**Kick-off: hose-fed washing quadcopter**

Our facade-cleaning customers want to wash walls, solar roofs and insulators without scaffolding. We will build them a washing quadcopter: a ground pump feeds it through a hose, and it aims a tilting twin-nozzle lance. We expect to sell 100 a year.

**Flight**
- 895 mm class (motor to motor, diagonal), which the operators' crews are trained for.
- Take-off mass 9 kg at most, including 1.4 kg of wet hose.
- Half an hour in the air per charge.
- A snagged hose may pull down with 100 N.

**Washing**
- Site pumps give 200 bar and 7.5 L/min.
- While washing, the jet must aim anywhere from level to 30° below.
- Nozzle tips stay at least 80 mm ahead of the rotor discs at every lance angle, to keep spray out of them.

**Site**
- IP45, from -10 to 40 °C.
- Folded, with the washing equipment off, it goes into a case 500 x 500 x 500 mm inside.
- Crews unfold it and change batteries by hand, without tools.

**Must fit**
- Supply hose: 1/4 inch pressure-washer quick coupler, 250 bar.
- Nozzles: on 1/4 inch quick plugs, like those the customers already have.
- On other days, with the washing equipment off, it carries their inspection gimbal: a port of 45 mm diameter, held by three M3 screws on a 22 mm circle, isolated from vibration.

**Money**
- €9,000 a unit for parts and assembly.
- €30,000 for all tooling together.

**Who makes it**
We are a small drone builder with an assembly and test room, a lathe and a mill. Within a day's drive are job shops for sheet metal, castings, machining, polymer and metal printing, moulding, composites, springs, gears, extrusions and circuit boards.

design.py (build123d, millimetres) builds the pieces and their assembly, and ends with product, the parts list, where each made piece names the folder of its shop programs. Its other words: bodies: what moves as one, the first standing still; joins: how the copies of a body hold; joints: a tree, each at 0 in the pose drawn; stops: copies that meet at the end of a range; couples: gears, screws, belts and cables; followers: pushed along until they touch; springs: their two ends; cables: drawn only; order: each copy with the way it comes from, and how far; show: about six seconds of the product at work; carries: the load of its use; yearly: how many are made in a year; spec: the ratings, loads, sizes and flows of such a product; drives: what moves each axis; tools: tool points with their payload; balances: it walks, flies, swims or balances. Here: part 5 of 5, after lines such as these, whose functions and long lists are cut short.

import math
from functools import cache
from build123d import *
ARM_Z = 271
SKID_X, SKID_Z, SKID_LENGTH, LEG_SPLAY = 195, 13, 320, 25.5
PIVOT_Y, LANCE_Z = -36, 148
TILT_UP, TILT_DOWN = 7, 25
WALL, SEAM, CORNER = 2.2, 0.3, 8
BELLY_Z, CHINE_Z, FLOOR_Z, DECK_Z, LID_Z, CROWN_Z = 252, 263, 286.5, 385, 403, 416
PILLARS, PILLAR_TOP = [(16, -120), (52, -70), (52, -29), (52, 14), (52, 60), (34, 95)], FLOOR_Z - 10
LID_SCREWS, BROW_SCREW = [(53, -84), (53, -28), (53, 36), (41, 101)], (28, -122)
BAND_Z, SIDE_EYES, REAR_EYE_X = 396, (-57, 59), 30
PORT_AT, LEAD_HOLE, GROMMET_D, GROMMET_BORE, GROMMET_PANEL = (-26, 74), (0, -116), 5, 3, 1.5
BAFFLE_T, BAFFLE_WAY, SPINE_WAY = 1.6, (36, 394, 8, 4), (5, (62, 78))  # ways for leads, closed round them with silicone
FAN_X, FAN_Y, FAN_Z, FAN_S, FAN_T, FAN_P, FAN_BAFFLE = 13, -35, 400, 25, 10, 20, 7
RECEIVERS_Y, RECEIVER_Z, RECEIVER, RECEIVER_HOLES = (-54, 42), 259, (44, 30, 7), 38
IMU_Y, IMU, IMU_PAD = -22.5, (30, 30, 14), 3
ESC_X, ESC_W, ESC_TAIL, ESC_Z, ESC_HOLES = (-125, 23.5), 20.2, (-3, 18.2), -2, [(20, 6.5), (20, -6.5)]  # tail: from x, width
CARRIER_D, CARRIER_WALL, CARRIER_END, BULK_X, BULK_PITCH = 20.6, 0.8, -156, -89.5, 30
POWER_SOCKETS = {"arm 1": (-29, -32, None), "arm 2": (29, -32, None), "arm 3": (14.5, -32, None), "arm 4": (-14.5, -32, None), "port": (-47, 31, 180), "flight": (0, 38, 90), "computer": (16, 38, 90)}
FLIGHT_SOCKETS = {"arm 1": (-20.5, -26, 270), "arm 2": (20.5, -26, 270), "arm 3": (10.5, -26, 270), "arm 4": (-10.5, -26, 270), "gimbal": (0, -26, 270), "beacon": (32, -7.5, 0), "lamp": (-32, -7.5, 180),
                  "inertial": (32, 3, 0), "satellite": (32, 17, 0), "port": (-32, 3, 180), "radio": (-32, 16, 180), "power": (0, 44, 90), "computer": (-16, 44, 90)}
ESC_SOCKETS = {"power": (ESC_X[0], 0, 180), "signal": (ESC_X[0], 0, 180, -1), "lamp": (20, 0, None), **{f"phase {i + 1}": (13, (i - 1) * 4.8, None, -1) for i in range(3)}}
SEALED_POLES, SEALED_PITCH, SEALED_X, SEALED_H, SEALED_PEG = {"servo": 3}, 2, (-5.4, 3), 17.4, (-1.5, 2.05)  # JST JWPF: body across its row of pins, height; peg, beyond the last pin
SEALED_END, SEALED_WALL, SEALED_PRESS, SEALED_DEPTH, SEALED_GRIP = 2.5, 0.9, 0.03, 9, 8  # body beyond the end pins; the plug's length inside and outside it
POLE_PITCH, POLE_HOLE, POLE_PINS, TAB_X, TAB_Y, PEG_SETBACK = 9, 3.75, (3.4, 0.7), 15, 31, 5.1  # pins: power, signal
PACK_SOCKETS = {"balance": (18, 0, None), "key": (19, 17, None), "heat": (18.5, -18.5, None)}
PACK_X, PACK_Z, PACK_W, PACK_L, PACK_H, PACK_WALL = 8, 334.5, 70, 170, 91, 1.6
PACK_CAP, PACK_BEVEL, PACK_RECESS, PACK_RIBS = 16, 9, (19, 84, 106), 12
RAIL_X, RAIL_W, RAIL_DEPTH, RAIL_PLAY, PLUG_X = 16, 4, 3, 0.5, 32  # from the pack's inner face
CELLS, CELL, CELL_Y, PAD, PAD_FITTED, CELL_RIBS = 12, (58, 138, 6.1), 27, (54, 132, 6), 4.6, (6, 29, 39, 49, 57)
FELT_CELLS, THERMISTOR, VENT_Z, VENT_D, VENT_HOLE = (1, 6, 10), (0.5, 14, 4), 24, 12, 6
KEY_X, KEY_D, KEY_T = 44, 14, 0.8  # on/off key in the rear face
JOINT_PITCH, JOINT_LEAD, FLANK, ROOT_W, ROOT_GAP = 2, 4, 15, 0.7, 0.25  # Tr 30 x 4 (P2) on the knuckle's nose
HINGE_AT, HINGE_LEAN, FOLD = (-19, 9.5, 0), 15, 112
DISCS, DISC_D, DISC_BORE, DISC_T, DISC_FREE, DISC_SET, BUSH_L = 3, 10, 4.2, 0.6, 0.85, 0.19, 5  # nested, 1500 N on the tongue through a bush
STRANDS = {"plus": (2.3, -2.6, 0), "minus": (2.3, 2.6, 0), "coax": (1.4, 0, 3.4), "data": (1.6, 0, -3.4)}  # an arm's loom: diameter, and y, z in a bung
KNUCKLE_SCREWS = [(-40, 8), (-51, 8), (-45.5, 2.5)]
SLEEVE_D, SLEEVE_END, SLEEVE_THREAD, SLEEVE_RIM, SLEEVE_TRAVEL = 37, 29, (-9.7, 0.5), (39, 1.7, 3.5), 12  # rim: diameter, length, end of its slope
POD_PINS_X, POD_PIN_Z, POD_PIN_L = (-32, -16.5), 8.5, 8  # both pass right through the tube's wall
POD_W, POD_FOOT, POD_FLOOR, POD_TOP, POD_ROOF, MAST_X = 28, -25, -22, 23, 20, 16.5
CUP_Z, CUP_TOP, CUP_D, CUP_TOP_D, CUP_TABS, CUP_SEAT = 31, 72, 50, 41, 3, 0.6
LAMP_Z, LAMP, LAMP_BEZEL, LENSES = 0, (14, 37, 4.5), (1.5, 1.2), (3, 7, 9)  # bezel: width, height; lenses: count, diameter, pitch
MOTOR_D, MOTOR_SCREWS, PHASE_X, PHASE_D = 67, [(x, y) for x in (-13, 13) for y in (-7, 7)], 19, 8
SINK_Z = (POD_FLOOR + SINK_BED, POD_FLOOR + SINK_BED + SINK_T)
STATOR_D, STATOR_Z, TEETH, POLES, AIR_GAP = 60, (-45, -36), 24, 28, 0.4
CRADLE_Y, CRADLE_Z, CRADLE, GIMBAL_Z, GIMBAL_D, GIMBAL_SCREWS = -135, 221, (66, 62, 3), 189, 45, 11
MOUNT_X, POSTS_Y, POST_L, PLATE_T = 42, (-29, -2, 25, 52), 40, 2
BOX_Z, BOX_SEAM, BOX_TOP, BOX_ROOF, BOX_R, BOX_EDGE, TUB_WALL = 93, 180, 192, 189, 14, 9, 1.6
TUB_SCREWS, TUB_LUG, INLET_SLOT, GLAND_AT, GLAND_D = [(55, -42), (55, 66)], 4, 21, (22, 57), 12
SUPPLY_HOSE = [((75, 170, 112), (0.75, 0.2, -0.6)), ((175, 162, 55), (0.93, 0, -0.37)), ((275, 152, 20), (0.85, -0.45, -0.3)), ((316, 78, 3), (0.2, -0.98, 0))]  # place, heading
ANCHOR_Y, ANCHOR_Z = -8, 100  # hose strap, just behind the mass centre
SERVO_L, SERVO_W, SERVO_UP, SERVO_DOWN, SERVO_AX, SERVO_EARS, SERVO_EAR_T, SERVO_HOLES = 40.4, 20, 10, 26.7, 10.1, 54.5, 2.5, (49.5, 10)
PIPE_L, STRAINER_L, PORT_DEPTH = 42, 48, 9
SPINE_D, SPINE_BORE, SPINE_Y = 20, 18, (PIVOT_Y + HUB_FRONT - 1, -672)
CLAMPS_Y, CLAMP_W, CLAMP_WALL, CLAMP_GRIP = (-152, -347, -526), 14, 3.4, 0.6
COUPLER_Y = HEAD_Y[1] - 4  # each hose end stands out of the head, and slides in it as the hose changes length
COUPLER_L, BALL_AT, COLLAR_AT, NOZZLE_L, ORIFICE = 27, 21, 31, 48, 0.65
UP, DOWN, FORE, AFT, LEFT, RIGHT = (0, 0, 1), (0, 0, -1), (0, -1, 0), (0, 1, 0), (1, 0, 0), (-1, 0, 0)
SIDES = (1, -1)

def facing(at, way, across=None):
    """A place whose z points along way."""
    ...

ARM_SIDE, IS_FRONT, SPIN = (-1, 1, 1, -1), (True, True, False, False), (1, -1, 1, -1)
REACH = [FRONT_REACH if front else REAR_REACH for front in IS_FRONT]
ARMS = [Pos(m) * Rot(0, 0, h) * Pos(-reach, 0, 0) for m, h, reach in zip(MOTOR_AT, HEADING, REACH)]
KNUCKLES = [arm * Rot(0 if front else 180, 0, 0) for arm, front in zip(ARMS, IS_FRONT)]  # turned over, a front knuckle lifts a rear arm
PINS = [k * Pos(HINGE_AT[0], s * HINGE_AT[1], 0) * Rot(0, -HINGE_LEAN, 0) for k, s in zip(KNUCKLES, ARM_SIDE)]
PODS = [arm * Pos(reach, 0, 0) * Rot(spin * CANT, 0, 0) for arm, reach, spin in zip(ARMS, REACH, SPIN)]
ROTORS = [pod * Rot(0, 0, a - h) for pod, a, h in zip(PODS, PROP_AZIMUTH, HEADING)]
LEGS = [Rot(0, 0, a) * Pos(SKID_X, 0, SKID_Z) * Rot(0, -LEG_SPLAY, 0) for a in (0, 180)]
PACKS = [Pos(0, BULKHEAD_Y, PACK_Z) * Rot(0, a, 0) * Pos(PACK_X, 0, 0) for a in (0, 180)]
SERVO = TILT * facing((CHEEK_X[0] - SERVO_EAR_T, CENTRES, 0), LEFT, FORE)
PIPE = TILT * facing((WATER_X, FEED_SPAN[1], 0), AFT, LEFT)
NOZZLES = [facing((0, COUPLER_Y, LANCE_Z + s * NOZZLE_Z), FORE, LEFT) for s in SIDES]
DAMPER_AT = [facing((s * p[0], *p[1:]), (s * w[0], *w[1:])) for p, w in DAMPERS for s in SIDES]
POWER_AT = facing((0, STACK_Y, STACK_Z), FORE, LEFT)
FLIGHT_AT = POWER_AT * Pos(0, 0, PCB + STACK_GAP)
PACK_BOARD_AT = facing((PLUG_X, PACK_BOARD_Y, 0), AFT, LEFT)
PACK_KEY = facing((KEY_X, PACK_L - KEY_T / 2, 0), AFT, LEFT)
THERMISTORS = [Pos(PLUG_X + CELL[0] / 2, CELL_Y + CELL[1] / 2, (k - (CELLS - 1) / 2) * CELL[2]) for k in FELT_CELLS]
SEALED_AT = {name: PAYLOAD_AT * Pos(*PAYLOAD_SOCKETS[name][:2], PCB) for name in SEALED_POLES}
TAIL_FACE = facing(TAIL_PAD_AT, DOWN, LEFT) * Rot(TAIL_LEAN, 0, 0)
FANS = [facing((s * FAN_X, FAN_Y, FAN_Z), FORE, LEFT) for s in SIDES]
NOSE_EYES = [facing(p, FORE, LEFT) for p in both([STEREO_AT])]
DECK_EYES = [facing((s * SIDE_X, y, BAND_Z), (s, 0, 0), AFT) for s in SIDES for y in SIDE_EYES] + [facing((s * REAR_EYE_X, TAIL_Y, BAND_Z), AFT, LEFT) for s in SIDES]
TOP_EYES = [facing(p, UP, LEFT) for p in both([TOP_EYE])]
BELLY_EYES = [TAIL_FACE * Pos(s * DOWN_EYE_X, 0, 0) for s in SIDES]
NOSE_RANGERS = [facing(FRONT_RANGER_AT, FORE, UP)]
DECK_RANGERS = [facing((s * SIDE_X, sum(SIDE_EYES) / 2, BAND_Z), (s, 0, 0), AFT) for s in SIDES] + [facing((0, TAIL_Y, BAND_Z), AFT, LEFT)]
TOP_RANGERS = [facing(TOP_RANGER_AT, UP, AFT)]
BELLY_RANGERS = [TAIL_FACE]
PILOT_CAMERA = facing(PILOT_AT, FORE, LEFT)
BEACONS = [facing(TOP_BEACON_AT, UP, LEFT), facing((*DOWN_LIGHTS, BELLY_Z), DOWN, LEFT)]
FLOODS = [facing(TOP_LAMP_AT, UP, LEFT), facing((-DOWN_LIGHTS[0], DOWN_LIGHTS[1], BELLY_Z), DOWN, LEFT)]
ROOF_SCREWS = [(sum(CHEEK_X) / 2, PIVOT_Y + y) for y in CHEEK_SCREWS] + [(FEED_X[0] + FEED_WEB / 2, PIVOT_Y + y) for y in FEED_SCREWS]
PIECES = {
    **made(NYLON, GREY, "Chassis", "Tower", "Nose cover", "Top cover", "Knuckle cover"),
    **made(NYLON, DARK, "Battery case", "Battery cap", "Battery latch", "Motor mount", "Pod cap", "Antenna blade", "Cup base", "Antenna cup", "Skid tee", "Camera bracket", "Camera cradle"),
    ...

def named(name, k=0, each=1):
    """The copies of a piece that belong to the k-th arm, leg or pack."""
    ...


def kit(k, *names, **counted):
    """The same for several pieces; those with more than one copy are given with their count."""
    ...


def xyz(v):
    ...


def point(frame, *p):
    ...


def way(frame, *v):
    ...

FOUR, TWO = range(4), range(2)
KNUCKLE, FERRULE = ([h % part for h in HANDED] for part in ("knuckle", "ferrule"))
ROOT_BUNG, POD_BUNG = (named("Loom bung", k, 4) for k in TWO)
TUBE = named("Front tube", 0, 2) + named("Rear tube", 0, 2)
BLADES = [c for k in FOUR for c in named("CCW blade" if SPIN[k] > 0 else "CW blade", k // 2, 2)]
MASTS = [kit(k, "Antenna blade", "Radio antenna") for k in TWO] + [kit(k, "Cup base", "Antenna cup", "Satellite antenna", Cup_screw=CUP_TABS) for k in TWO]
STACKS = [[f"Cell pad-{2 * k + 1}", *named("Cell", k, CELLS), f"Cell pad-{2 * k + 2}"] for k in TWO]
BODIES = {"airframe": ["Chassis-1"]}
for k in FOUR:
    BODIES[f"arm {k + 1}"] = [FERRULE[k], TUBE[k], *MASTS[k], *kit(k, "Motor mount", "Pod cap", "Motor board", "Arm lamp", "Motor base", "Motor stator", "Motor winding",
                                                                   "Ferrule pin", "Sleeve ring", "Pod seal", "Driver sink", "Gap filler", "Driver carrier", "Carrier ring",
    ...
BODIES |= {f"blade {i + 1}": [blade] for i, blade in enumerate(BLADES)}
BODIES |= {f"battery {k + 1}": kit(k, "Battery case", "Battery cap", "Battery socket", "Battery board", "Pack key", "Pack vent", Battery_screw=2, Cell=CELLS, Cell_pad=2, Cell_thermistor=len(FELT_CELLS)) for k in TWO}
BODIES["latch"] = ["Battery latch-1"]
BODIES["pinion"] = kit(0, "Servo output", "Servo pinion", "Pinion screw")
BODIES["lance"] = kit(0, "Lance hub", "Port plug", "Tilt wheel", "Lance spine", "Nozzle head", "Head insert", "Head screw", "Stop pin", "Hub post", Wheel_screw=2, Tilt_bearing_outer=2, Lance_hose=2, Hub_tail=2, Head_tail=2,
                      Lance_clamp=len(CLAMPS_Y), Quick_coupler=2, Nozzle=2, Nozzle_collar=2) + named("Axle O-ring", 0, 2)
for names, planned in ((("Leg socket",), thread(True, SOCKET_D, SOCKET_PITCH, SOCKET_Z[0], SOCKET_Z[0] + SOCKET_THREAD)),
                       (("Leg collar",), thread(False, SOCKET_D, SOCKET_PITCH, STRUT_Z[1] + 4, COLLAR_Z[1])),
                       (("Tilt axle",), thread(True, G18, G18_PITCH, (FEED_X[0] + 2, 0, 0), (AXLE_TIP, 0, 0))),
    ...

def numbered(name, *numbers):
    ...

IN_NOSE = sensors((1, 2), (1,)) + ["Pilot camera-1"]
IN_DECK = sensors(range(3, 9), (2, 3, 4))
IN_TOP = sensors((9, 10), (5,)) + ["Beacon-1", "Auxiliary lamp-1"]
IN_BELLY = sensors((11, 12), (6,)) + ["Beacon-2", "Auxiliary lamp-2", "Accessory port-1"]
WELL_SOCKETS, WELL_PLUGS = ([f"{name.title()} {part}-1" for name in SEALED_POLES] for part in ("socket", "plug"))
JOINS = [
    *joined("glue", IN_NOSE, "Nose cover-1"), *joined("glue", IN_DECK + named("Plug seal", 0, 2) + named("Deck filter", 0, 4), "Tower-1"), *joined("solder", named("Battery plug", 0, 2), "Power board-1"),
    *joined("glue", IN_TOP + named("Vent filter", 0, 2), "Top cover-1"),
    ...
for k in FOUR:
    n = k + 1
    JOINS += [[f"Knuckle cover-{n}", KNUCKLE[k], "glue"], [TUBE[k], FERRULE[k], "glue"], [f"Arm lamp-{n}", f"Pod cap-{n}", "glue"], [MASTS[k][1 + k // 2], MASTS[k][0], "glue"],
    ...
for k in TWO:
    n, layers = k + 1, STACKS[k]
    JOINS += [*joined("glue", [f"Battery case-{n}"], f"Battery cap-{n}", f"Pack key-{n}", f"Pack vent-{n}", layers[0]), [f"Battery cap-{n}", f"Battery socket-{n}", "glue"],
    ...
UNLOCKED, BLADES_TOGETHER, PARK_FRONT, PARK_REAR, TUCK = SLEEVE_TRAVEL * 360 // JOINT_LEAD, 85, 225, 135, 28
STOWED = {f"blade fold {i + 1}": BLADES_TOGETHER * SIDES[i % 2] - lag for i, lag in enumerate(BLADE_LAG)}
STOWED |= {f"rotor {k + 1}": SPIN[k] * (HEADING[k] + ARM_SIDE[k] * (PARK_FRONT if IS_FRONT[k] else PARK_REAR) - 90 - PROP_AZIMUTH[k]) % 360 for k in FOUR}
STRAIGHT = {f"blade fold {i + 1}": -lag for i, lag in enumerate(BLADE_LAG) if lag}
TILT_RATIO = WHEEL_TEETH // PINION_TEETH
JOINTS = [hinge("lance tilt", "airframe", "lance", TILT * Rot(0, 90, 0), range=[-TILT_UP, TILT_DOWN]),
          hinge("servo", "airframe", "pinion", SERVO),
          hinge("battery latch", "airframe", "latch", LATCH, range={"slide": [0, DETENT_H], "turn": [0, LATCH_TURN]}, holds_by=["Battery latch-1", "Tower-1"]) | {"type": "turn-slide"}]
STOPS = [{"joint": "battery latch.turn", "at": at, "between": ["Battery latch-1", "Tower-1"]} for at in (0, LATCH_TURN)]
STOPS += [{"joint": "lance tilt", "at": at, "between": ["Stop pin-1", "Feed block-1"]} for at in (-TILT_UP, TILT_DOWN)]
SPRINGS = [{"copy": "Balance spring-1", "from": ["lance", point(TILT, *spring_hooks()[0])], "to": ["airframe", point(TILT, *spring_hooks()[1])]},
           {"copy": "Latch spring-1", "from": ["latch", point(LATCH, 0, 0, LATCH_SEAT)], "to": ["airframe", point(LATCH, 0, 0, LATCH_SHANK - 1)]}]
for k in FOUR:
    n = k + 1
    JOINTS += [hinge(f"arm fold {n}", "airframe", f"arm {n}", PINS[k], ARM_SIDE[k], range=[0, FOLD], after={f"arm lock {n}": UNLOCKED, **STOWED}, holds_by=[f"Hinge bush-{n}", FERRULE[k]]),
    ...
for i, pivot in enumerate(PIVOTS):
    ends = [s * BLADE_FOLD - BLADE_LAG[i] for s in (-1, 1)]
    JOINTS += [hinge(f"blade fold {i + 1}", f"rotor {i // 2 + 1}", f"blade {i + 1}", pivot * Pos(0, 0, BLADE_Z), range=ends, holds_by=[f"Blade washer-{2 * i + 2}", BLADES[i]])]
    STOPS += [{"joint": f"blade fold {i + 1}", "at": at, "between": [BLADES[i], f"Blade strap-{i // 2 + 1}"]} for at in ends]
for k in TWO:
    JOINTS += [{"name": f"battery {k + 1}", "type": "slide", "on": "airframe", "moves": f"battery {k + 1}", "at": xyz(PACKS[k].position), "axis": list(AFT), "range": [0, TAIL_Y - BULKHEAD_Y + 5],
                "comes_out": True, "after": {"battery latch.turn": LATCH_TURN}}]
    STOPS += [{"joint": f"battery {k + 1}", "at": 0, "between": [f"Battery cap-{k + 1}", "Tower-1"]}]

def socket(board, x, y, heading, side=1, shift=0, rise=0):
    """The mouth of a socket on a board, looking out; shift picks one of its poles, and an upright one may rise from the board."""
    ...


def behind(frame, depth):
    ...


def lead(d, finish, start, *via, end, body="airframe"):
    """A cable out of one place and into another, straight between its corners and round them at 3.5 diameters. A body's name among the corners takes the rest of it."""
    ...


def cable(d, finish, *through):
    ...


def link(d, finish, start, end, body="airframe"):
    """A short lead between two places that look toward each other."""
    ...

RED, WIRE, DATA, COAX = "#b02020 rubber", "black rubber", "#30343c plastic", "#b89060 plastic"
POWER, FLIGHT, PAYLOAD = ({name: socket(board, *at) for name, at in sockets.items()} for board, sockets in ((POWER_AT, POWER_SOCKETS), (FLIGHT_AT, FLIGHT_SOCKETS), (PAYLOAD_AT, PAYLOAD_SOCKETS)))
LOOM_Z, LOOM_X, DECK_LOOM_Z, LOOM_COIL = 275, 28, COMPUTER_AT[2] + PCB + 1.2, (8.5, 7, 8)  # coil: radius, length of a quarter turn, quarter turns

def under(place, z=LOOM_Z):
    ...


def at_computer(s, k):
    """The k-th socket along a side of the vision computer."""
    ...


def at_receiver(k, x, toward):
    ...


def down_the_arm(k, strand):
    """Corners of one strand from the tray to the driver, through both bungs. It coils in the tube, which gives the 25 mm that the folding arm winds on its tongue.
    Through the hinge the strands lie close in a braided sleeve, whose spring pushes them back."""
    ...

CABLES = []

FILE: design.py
for k in FOUR:
    n, s, pod, arm = k + 1, ARM_SIDE[k], PODS[k], f"arm {k + 1}"
    esc = pod * Pos(0, 0, ESC_Z)
    aft = lambda x, z: [] if IS_FRONT[k] else [(s * (LOOM_X + x), -60, z), (s * (LOOM_X + x), 62, z)]
    for pole, strand, finish in zip(SIDES, ("plus", "minus"), (RED, WIRE)):
        start = socket(POWER_AT, *POWER_SOCKETS[arm], shift=2.5 * pole, rise=8)
        CABLES += [lead(STRANDS[strand][0], finish, start, under(start * Pos(0, 0, 3.5 * STRANDS[strand][0]), ARM_Z + 1.5 * pole), *aft(0, LOOM_Z + 1.5 * pole), *down_the_arm(k, strand),
                        end=socket(esc, *ESC_SOCKETS["power"], shift=2.5 * pole))]
    CABLES += [lead(STRANDS["data"][0], DATA, FLIGHT[arm], under(FLIGHT[arm], ARM_Z - 1.5 if IS_FRONT[k] else LOOM_Z + 4), *aft(0, LOOM_Z + 4), *down_the_arm(k, "data"), end=socket(esc, *ESC_SOCKETS["signal"])),
               lead(STRANDS["coax"][0], COAX, at_receiver(k // 2, s * 10, FORE if IS_FRONT[k] else AFT), *down_the_arm(k, "coax"),
                    point(pod, ESC_X[0] - 12, 3, 6.3), point(pod, ESC_X[0] + 3, 3, 6.3), point(pod, ESC_X[0] + 14, 7, 2.5), point(pod, ESC_X[0] + 50, 7, 2.5),
                    point(pod, ESC_X[0] + 75, 0, 7), point(pod, MAST_X, 0, 7),
                    end=pod * facing((MAST_X, 0, POD_TOP + 4 if IS_FRONT[k] else CUP_Z + 4), DOWN)),
               lead(1.2, DATA, socket(esc, *ESC_SOCKETS["lamp"]), point(pod, 20, 0, LAMP_Z + 10), end=pod * facing((28.5, 0, LAMP_Z + 10), RIGHT), body=arm)]
    CABLES += [lead(2, WIRE, socket(esc, *ESC_SOCKETS[f"phase {i + 1}"]), point(pod, PHASE_X + x, y, SINK_Z[1] + 2), end=pod * Pos(PHASE_X + x, y, STATOR_Z[1] + 2.4), body=arm)
               for i, (x, y) in enumerate(((-0.6, -1.1), (1.2, 0), (-0.6, 1.1)))]
for k in TWO:
    pack, body = PACKS[k], f"battery {k + 1}"
    tab = lambda x, cell: pack * facing((PLUG_X + x, CELL_Y, (cell - (CELLS - 1) / 2) * CELL[2]), FORE)
    CABLES += [link(2.6, finish, tab(-TAB_X, cell), socket(pack * PACK_BOARD_AT, -TAB_X, y, None), body) for cell, y, finish in ((CELLS - 1, -TAB_Y, RED), (0, TAB_Y, WIRE))]
    CABLES += [lead(0.9, "nickel", tab(TAB_X * SIDES[i % 2], i), end=tab(TAB_X * SIDES[i % 2], i + 1), body=body) for i in range(CELLS - 1)]
    CABLES += [link(1, DATA, tab(TAB_X, CELLS // 2), socket(pack * PACK_BOARD_AT, *PACK_SOCKETS["balance"]), body)]
    beside = PLUG_X + CELL[0] / 2 + 1.2
    CABLES += [lead(0.8, DATA, behind(pack * PACK_KEY, 0), point(pack, beside, PACK_L - KEY_T / 2 - 2.8, 0), point(pack, beside, PACK_CAP + 4, -PACK_SOCKETS["key"][1]),
                    end=socket(pack * PACK_BOARD_AT, *PACK_SOCKETS["key"]), body=body)]
    CABLES += [lead(0.7, RED, pack * film * facing((THERMISTOR[0], -THERMISTOR[1] / 2, 0), FORE), point(pack * film, THERMISTOR[0], PACK_CAP + 6 - CELL_Y - CELL[1] / 2, 0),
                    end=socket(pack * PACK_BOARD_AT * Pos(0, 2.5 * (1 - i), 0), *PACK_SOCKETS["heat"]), body=body) for i, film in enumerate(THERMISTORS)]
# sensors of nose, deck and top, to the vision computer
for i, s in enumerate(SIDES):
    baffle = lambda x: [(s * (BAFFLE_WAY[0] + x), FAN_Y + y, BAFFLE_WAY[1]) for y in (-7, 10)]
    CABLES += [lead(1, DATA, behind(NOSE_EYES[i], 10), (s * 42, -92, DECK_LOOM_Z + 3), *baffle(1.9), end=at_computer(s, 1)),
               lead(1, DATA, behind(DECK_EYES[2 * i], 10), *baffle(3.1), end=at_computer(s, 4)), lead(1, DATA, behind(DECK_RANGERS[i], 9), end=at_computer(s, 5)),
               lead(1, DATA, behind(DECK_EYES[2 * i + 1], 10), end=at_computer(s, 8)), lead(1, DATA, behind(TOP_EYES[i], 10), end=at_computer(s, 9)),
               lead(1, DATA, behind(DECK_EYES[4 + i], 10), end=at_computer(s, 10)),
               lead(1, DATA, behind(PILOT_CAMERA, 19) if s < 0 else behind(NOSE_RANGERS[0], 9), (s * 34, -85, DECK_LOOM_Z + 6), *baffle(-1.6), end=at_computer(s, 2)),
               lead(1.2, RED, FANS[i] * facing((s * FAN_S / 2, 0, FAN_T / 2), (s, 0, 0)), (s * 33, FAN_Y - 14, FAN_Z - 2), *baffle(-3), end=at_computer(s, 3)),
               lead(2, DATA, POWER["computer"] if s > 0 else FLIGHT["computer"], under(POWER["computer"] if s > 0 else FLIGHT["computer"], DECK_LOOM_Z - 1), (s * BAFFLE_WAY[0], FAN_Y - 25, DECK_LOOM_Z - 1), *baffle(0.2), end=at_computer(s, 0)),
               lead(1, RED, (BEACONS, FLOODS)[i][0] * facing((5, 0, -3.8), LEFT), (30, (BEACONS, FLOODS)[i][0].position.Y, CROWN_Z - 4), end=at_computer(1, 6 + i))]
CABLES += [lead(1, DATA, behind(TOP_RANGERS[0], 9), end=at_computer(-1, 6)), lead(1, DATA, behind(DECK_RANGERS[2], 9), (-32, 70, BAND_Z), end=at_computer(-1, 11))]
# from the belly, up the hollow spine
for i, (start, s, k) in enumerate(((behind(BELLY_EYES[0], 10), 1, 11), (behind(BELLY_EYES[1], 10), 1, 12), (behind(BELLY_RANGERS[0], 9), -1, 12), (facing((0, RECEIVERS_Y[0], RECEIVER_Z + RECEIVER[2]), UP), -1, 13))):
    y = 64 + 4 * i
    past = [(0, RECEIVERS_Y[0], LOOM_Z + 2)] * (i == 3)
    CABLES += [lead(1, DATA, start, *past, (s, y, LOOM_Z + i), (s, y, DECK_LOOM_Z), (s * 30, y - 6, DECK_LOOM_Z), end=at_computer(s, k))]
# from the board stack into the tray
CABLES += [cable(2, DATA, ("airframe", POWER["flight"].position, UP), ("airframe", FLIGHT["power"].position + Vector(0, 8, 7.5), FORE), ("airframe", FLIGHT["power"].position, DOWN)),
           lead(2, DATA, FLIGHT["inertial"], (39, FLIGHT["inertial"].position.Y, LOOM_Z + 5), end=facing((8, IMU_Y, BELLY_Z + WALL + IMU_PAD + IMU[2]), UP)),
           *[lead(1.2, finish, socket(FLIGHT_AT, *FLIGHT_SOCKETS["satellite"], shift=1.25 * i), (38 + 1.2 * i, -100, LOOM_Z + 7), (22 + 1.2 * i, -50, LOOM_Z + 6), (22 + 1.2 * i, 5, LOOM_Z - 6),
                  end=at_receiver(1, 6 + 1.25 * i, FORE)) for i, finish in ((-1, WIRE), (0, RED), (1, DATA))],
           lead(1.6, DATA, FLIGHT["radio"], (-38, -100, ARM_Z - 6), end=at_receiver(0, -4, FORE)),
           lead(1.6, DATA, FLIGHT["port"], (-37.6, FLIGHT["port"].position.Y, LOOM_Z + 6), (-23, -50, LOOM_Z + 5), (-23, PORT_AT[1], LOOM_Z + 5), end=facing((PORT_AT[0] + 3, PORT_AT[1], BELLY_Z + 9), UP)),
           lead(2.3, RED, POWER["port"], (-55, POWER["port"].position.Y, FLOOR_Z + 30), (-50, POWER["port"].position.Y, FLOOR_Z + 8), (-48, POWER["port"].position.Y, LOOM_Z + 3), (-33, -70, LOOM_Z + 3), (-33, 40, LOOM_Z + 3), (-29, PORT_AT[1], LOOM_Z + 3), end=facing((PORT_AT[0] - 3, PORT_AT[1], BELLY_Z + 9), UP)),
           *[lead(1.2, RED, FLIGHT[name], (s * 35, -98, LOOM_Z + 7), end=behind(lights[1], 5)) for name, lights, s in (("beacon", BEACONS, 1), ("lamp", FLOODS, -1))],
           lead(GROMMET_BORE, WIRE, FLIGHT["gimbal"], under(FLIGHT["gimbal"], LOOM_Z + 3), (*LEAD_HOLE, 264), (*LEAD_HOLE, 245), end=facing((0, CRADLE_Y, CRADLE_Z), UP))]
# payload
SERVO_LEAD = SERVO * facing((SERVO_AX - SERVO_L, 0, 4 - SERVO_DOWN), RIGHT)
PLUG_BACKS = {name: place * Pos(sum(SEALED_X) / 2, 0, SEALED_H + SEALED_GRIP) for name, place in SEALED_AT.items()}
CABLES += [lead(3.6, WIRE, facing((*PORT_AT, BELLY_Z - 1.5), DOWN), (*GLAND_AT, BOX_TOP + 33), (*GLAND_AT, BOX_ROOF), end=PAYLOAD["supply"]),
           lead(3, WIRE, SERVO_LEAD, under(SERVO_LEAD * Pos(0, 0, 10.5), LANCE_Z - 22), under(PLUG_BACKS["servo"], LANCE_Z - 22), end=PLUG_BACKS["servo"]),
           cable(6, WIRE, ("airframe", point(PIPE, 0, 0, PIPE_L + STRAINER_L + 30), AFT), *[("airframe", *stop) for stop in SUPPLY_HOSE])]


# ---------------------------------------------------------------- order of assembly
def put(copies, frame=Location(), along=UP, travel=30, **more):
    """A step: the copies come from along, in that frame."""
    return {"put": [copies] if isinstance(copies, str) else copies, "from": way(frame, *along), "travel": travel, **more}


def group(name, first, *steps):
    return {"group": name, "steps": [{"put": [first] if isinstance(first, str) else first}, *steps]}


def from_inside(copies, frames, travel=9):
    return [put(copy, frame, DOWN, travel) for copy, frame in zip(copies, frames)]


def bearing(name, n):
    return [f"{name} bearing outer-{n}", f"{name} bearing inner-{n}"]


def arm_steps(k):
    n, pod, arm = k + 1, PODS[k], ARMS[k]
    if IS_FRONT[k]:
        mast = group(f"mast {n}", MASTS[k][0], put(MASTS[k][1], pod, DOWN, 65))
    else:
        mast = group(f"mast {n}", MASTS[k][0], put(MASTS[k][2], pod), put(MASTS[k][1], pod, UP, 45), put(MASTS[k][3:], pod, DOWN, 10))
    return [group(f"bell {n}", f"Motor bell-{n}", put(f"Motor shaft-{n}", pod, DOWN, 35), put(f"Motor magnet ring-{n}", pod)),
            group(f"motor {n}", f"Motor base-{n}", put(bearing("Motor", 2 * k + 1), pod), put(f"Bearing spacer-{n}", pod, DOWN), put(bearing("Motor", 2 * k + 2), pod, DOWN),
                  put(kit(k, "Motor stator", "Motor winding"), pod, DOWN),
                  put(f"@bell {n}", pod, DOWN, 35), put(f"Shaft washer-{n}", pod), put(f"Shaft screw-{n}", pod)),
            group(f"driver {n}", f"Driver carrier-{n}", put(f"Carrier ring-{n}", pod, RIGHT), put(POD_BUNG[k], pod, LEFT, -CARRIER_END), put(f"Motor board-{n}", pod, LEFT, -ESC_X[0])),
            group(f"pod {n}", f"Motor mount-{n}", {"put": [f"Driver sink-{n}"], "path": [way(pod, 0, 0, 3.5), way(pod, 50, 0, 0)]}, put(f"@motor {n}", pod, DOWN), put(named("Motor screw", k, 4), pod),
                  {"put": [f"Gap filler-{n}"], "in_place": "poured"}, put(f"@driver {n}", pod), put(named("Motor board screw", k, 2), pod)),
            mast, group(f"cap {n}", f"Pod cap-{n}", put(named("Pod pin", k, len(POD_PINS_X)), pod, DOWN), put(f"Arm lamp-{n}", pod, LEFT), put(f"@mast {n}", pod), put(named("Mast screw", k, 2), pod, DOWN, 50)),
            group(f"tube {n}", FERRULE[k], put(TUBE[k], arm, LEFT), put(f"Ferrule pin-{n}", KNUCKLES[k], (0, ARM_SIDE[k], 0)), put(f"Sleeve ring-{n}", arm, LEFT, REACH[k])),
            group(f"boom {n}", KNUCKLE[k], put(kit(k, "Lock plunger", "Lock ball"), arm, LEFT), put(f"Knuckle cover-{n}", KNUCKLES[k], (0, -ARM_SIDE[k], 0)), put(f"@tube {n}", PINS[k], LEFT, 35),
                  *[put(layer, PINS[k], UP, 35) for layer in kit(k, "Hinge bush", Hinge_washer=DISCS, Hinge_pin=1)],
                  {"put": [f"Lock sleeve-{n}"], "path": [way(arm, SLEEVE_TRAVEL, 0, 0), way(arm, REACH[k], 0, 0)], "lead": JOINT_LEAD, "at": xyz(arm.position)},
                  put(f"@pod {n}", pod, LEFT, 10 - CARRIER_END), {"put": [f"Pod seal-{n}"], "in_place": "poured"}, put(f"@cap {n}", pod), put(named("Pod screw", k, 4), pod), put(ROOT_BUNG[k], arm, RIGHT)),
            put(f"@boom {n}", arm, LEFT),
            *[put(named(name, 2 * k + i, len(KNUCKLE_SCREWS)), KNUCKLES[k], side) for i, side in enumerate((UP, DOWN)) for name in ("Knuckle spacer", "Knuckle screw")]]


def propeller_steps(k):
    n, rotor, washers = k + 1, ROTORS[k], named("Blade washer", k, 4)
    layers = (washers[::2], BLADES[2 * k:2 * k + 2], washers[1::2], named("Blade wave washer", k, 2), f"Blade strap-{n}", named("Blade screw", k, 2))
    return [group(f"propeller {n}", f"Blade hub-{n}", *[put(layer, rotor, DOWN) for layer in layers]), put(f"@propeller {n}", rotor, DOWN), put(named("Hub screw", k, 2), rotor, DOWN)]


def leg_steps(k):
    n, leg = k + 1, LEGS[k]
    return [group(f"leg {n}", f"Skid tee-{n}", put(f"Skid-{n}", leg, AFT, SKID_LENGTH), put(f"Skid cap-{2 * k + 1}", leg, AFT), put(f"Skid cap-{2 * k + 2}", leg, FORE), put(f"Strut-{n}", leg),
                  put(f"Leg collar-{n}", leg), put(f"Leg plug-{n}", leg, UP, 40)), put(f"@leg {n}", leg, DOWN, 40)]


def battery_steps(k):
    n, pack = k + 1, PACKS[k]
    return [group(f"stack {n}", STACKS[k][0], *[put(layer, pack) for layer in STACKS[k][1:]], put(named("Cell thermistor", k, len(FELT_CELLS)), pack, LEFT)),
            group(f"pack end {n}", f"Battery cap-{n}", put(f"Battery socket-{n}", pack, FORE), put(f"Battery board-{n}", pack, AFT), put(named("Battery screw", k, 2), pack, AFT)),
            group(f"pack {n}", f"Battery case-{n}", put(kit(k, "Pack key", "Pack vent"), pack, AFT), put(f"@stack {n}", pack, FORE, PACK_L), put(f"@pack end {n}", pack, FORE)), put(f"@pack {n}", pack, AFT, PACK_L + 20)]


def step(copies, along=UP, travel=30, **more):
    return put(copies, Location(), along, travel, **more)


ORDER = [
    {"put": ["Chassis-1"]}, step(numbered("Chassis insert", 1, 2, 3, 4, 7, 8), DOWN), step(numbered("Chassis insert", 5, 6), FORE),
    *[s for k in TWO for s in (put(f"Leg socket-{k + 1}", LEGS[k], DOWN), put(f"Leg pin-{k + 1}", LEGS[k], FORE, 35))],
    *[{"put": [sensor], "path": [way(TAIL_FACE, 0, 0, -9), [0, -25, 0], [0, 0, 40]]} for sensor in IN_BELLY[:3]],
    step(IN_BELLY[3:] + ["Chassis grommet-1"], DOWN), step(["Inertial pad-1", "Radio module-1", "Satellite receiver-1"]), step(["Inertial module-1", *named("Receiver screw", 0, 4)]),
    *[s for k in FOUR for s in arm_steps(k)],
    group("power", "Power board-1", step(named("Battery plug", 0, 2), AFT)),
    group("tower", "Tower-1", step(named("Tower insert", 0, 4), FORE, 15), step(["Latch insert-1", *named("Plug seal", 0, 2)], AFT), step(named("Deck filter", 0, 4)),
          *from_inside(IN_DECK, DECK_EYES + DECK_RANGERS),
          step("Vision computer-1"), step([*named("Computer screw", 0, 4), "Heat sink-1"]), step(named("Fan", 0, 2)), step(named("Fan screw", 0, 4), FORE, 18),
          {"put": ["@power"], "path": [[0, -20, 0], [0, 0, 115]]}, step(named("Board standoff", 0, 4) + named("Plug screw", 0, 4), FORE, 60), step("Flight board-1", FORE, 60), step(named("Stack screw", 0, 4), FORE)),
    step("Chassis gasket-1"), step("@tower", UP, 40), step(named("Tower screw", 0, 2 * len(PILLARS)), DOWN, 45),  # the arm leads are now plugged from the front, through the open nose
    group("nose", "Nose cover-1", step(IN_NOSE, AFT)), step("@nose", FORE, 40), step(named("Nose screw", 0, 2) + named("Ear screw", 0, 2), FORE),
    group("top", "Top cover-1", step(IN_TOP[:3], DOWN), step(IN_TOP[3:] + named("Vent filter", 0, 2)), step(named("Vent mesh", 0, 2))), step("Top gasket-1"), step("@top"), step(named("Top screw", 0, 2 * len(LID_SCREWS) + 2)),
    *[s for k in TWO for s in leg_steps(k) + battery_steps(k)],
    step("Battery latch-1", AFT), step("Latch spring-1", AFT), step("Latch washer-1", AFT), step("Latch screw-1", AFT),
    group("cradle", "Camera cradle-1", step("Gimbal port-1", DOWN), step(named("Gimbal screw", 0, 3)), *[put(f"Damper-{i + 1}", at) for i, at in enumerate(DAMPER_AT)]),
    group("bracket", "Camera bracket-1", step("@cradle", DOWN)), step("@bracket", (0, -1, -1)), step(numbered("Bracket screw", 1, 2), FORE), step(numbered("Bracket screw", 3, 4), DOWN),
    *[group(f"rail {k + 1}", f"Mount rail-{k + 1}", step(named("Mount post", k, len(POSTS_Y)))) for k in TWO],
    group("mount", "Mount plate-1", step(["@rail 1", "@rail 2"], DOWN), step(named("Post screw", 0, 2 * len(POSTS_Y)))), step("@mount", DOWN), step(named("Belly screw", 0, 4), DOWN),
    *[group(f"hose {k + 1}", f"Lance hose-{k + 1}", step(f"Hub tail-{k + 1}", AFT), step(f"Head tail-{k + 1}", FORE)) for k in TWO], group("head", "Nozzle head-1", step("Head insert-1", LEFT)),
    group("lance", "Lance hub-1", step("Port plug-1"), step("Hub post-1", AFT), step(["Axle O-ring-1", "Stop pin-1"], LEFT), step("Axle O-ring-2", RIGHT),
          step(bearing("Tilt", 1), LEFT), step(bearing("Tilt", 2), RIGHT), step("Tilt wheel-1", RIGHT), step(named("Wheel screw", 0, 2), RIGHT),
          step(["@hose 1", "@hose 2"], FORE), *[{"put": [clamp], "along": "Lance hose-1"} for clamp in named("Lance clamp", 0, len(CLAMPS_Y))],
          step("Lance spine-1", FORE, SPINE_Y[0] - SPINE_Y[1] + 20), step("@head", FORE, 90), step("Head screw-1", LEFT),
          *[step(kit(k, "Quick coupler", "Nozzle", "Nozzle collar"), FORE) for k in TWO]),
    group("servo", "Servo cheek-1", step(["Servo case-1", "Servo output-1"], RIGHT), step(named("Servo screw", 0, 4), RIGHT), step(["Servo pinion-1", "Cheek post-1"], LEFT), step("Pinion screw-1", LEFT)),
    group("drive", "Feed block-1", step("Tilt axle-1", RIGHT), step("Inlet pipe-1", AFT), step("Strainer-1", AFT), step("Inlet plug-1", AFT), step("@lance", RIGHT, 50), step("Axle spacer-1", RIGHT), step("@servo", RIGHT),
          step("Axle washer-1", RIGHT), step("Axle screw-1", RIGHT), step("Balance spring-1")),
    group("payload", "Payload board-1", step(WELL_SOCKETS, DOWN)),
    group("tub", "Housing tub-1", step("Anchor pin-1", RIGHT)),
    group("housing", "Housing lid-1", step(numbered("Lid insert", 1, 2), LEFT), step(numbered("Lid insert", 3, 4), RIGHT), step("Cable gland-1"), step("Gland nut-1", DOWN), step("@payload", DOWN),
          step(named("Payload screw", 0, 2), DOWN), step("Well cover-1", DOWN), step(named("Well screw", 0, 2), DOWN),
          step("@drive", DOWN, 60), step(named("Roof screw", 0, len(ROOF_SCREWS))), step(WELL_PLUGS, DOWN, 12), step("@tub", DOWN, 95), step(named("Tub screw", 0, 4), DOWN, 95)),
    step("@housing", DOWN), step(numbered("Rail screw", 1, 2), LEFT), step(numbered("Rail screw", 3, 4), RIGHT),
    *[s for k in FOUR for s in propeller_steps(k)],
]


def flying(turns, tilt, seconds):
    return {"move": {**{f"rotor {k + 1}": 360 * turns for k in FOUR}, **STRAIGHT, "lance tilt": tilt}, "seconds": seconds, "steady": True}


def parked(turns, further):
    return {f"rotor {k + 1}": STOWED[f"rotor {k + 1}"] + 360 * turns + further for k in FOUR}


NOZZLE_TIP, HOSE_KG = COUPLER_Y - NOZZLE_L, 1.4  # the wet hose that hangs from the anchor
product = {
    "name": "Hose-fed washing quadcopter",
    "yearly": 100,  # complete washing drones, built to order
    "pieces": PIECES,
    "bodies": BODIES,
    "joins": JOINS,
    "joints": JOINTS,
    "stops": STOPS,
    "springs": SPRINGS,
    "followers": [{"joint": "battery latch.slide", "between": ["Battery latch-1", "Tower-1"], "toward": -1}]
    + [{"joint": f"lock ball {k + 1}", "between": kit(k, "Lock ball", "Lock sleeve"), "toward": -1} for k in FOUR],
    "couples": [{"follows": "servo", "drive": "lance tilt", "ratio": -TILT_RATIO, "between": ["Servo pinion-1", "Tilt wheel-1"]}],
    "drives": [{"joint": f"rotor {k + 1}", "by": kit(k, "Motor stator", "Motor magnet ring"), "rated": 0.7, "peak": 1.3, "speed": 4400 * 6} for k in FOUR]
    + [{"joint": "lance tilt", "by": ["Servo case-1", "Servo output-1"], "rated": 3, "peak": 9, "speed": 100}],
    "tools": [{"on": "Nozzle head-1", "at": [0, NOZZLE_TIP, LANCE_Z], "payload_kg": 0.05},  # the water in the lance, and a larger pair of nozzles
              {"on": "Anchor pin-1", "at": [0, ANCHOR_Y, ANCHOR_Z], "payload_kg": HOSE_KG}],
    "balances": True,
    # Rails:  52.8 V, 60 A  two packs, each through two 20 A fuses and its cut-off switches, to the power board and four motor boards (15 A each at most, 4.5 A in hover)
    #         24 V, 4 A     behind a 57 V limiter, fused before and behind its converter, switched on by the flight board, to the accessory port, then through a fuse on the payload board: 7.4 V, 3 A for the servo
    #         12 V, 3 A     likewise, started by the 5 V rail, to the vision computer (cameras, rangers, fans, top lights) and, by the flight board, the radio and the gimbal port, which has its own fuse
    #         5 V, 1 A      from a fused 100 V converter, started by a closed pack, to the flight board: processor, inertial module, satellite receiver, and the belly lights, each on its own fuse
    # On/off: the key in each pack's rear face wakes it; it precharges the idle bus, closes, then reports through an optocoupler, which starts the rails. It is switched off there before it is drawn out.
    # Motors: each motor board takes a power pair and a lead with CAN and a back-up pulse through its arm, drives three phase leads and the arm lamp, and brakes only as far as the packs take the current.
    # Servo:  supply and pulse from the payload board; it holds its own angle sensor, and a spring carries the lance. Valve: at the pump, with its own battery and receiver; it shuts without the controller's signal.
    # Stop:   no wired button; the firmware cuts the motors on the pilot's stick command, and on a lost link lands, while the controller lets the valve at the pump shut
    "cables": CABLES,
    "order": ORDER,

    "show": [flying(2, -TILT_UP, 1), flying(6, TILT_UP, 1.6), flying(8, 0, 0.8),
             {"move": {**STOWED, **parked(8, 0), **{f"arm lock {k + 1}": UNLOCKED for k in FOUR}}, "seconds": 1},
             {"move": {"arm fold 1": FOLD, "arm fold 2": FOLD}, "seconds": 0.9}, {"move": {"arm fold 3": FOLD, "arm fold 4": FOLD}, "seconds": 0.9}, {"move": parked(8, TUCK), "seconds": 0.4}],
    "carries": [{"on": ["Anchor pin-1"], "newtons": round(9.81 * HOSE_KG)}, {"on": ["Nozzle head-1"], "newtons": 25, "way": list(AFT)}],  # wet hose; jet recoil
    "spec": {
        "grams": 7600,
        "volts": 52.8, "watts": 950, "ip": 45, "run_hours": 0.5,
        "loads": [{"on": "Anchor pin-1", "newtons": 100, "way": list(DOWN)}],  # a snagged hose at full thrust
        "flows": [{"of": "water", "bar": 200, "in": point(PIPE, 0, 0, PIPE_L + STRAINER_L + 28), "out": point(nozzle, 0, 0, NOZZLE_L - 7), "bore": 3} for nozzle in NOZZLES],
    },
}
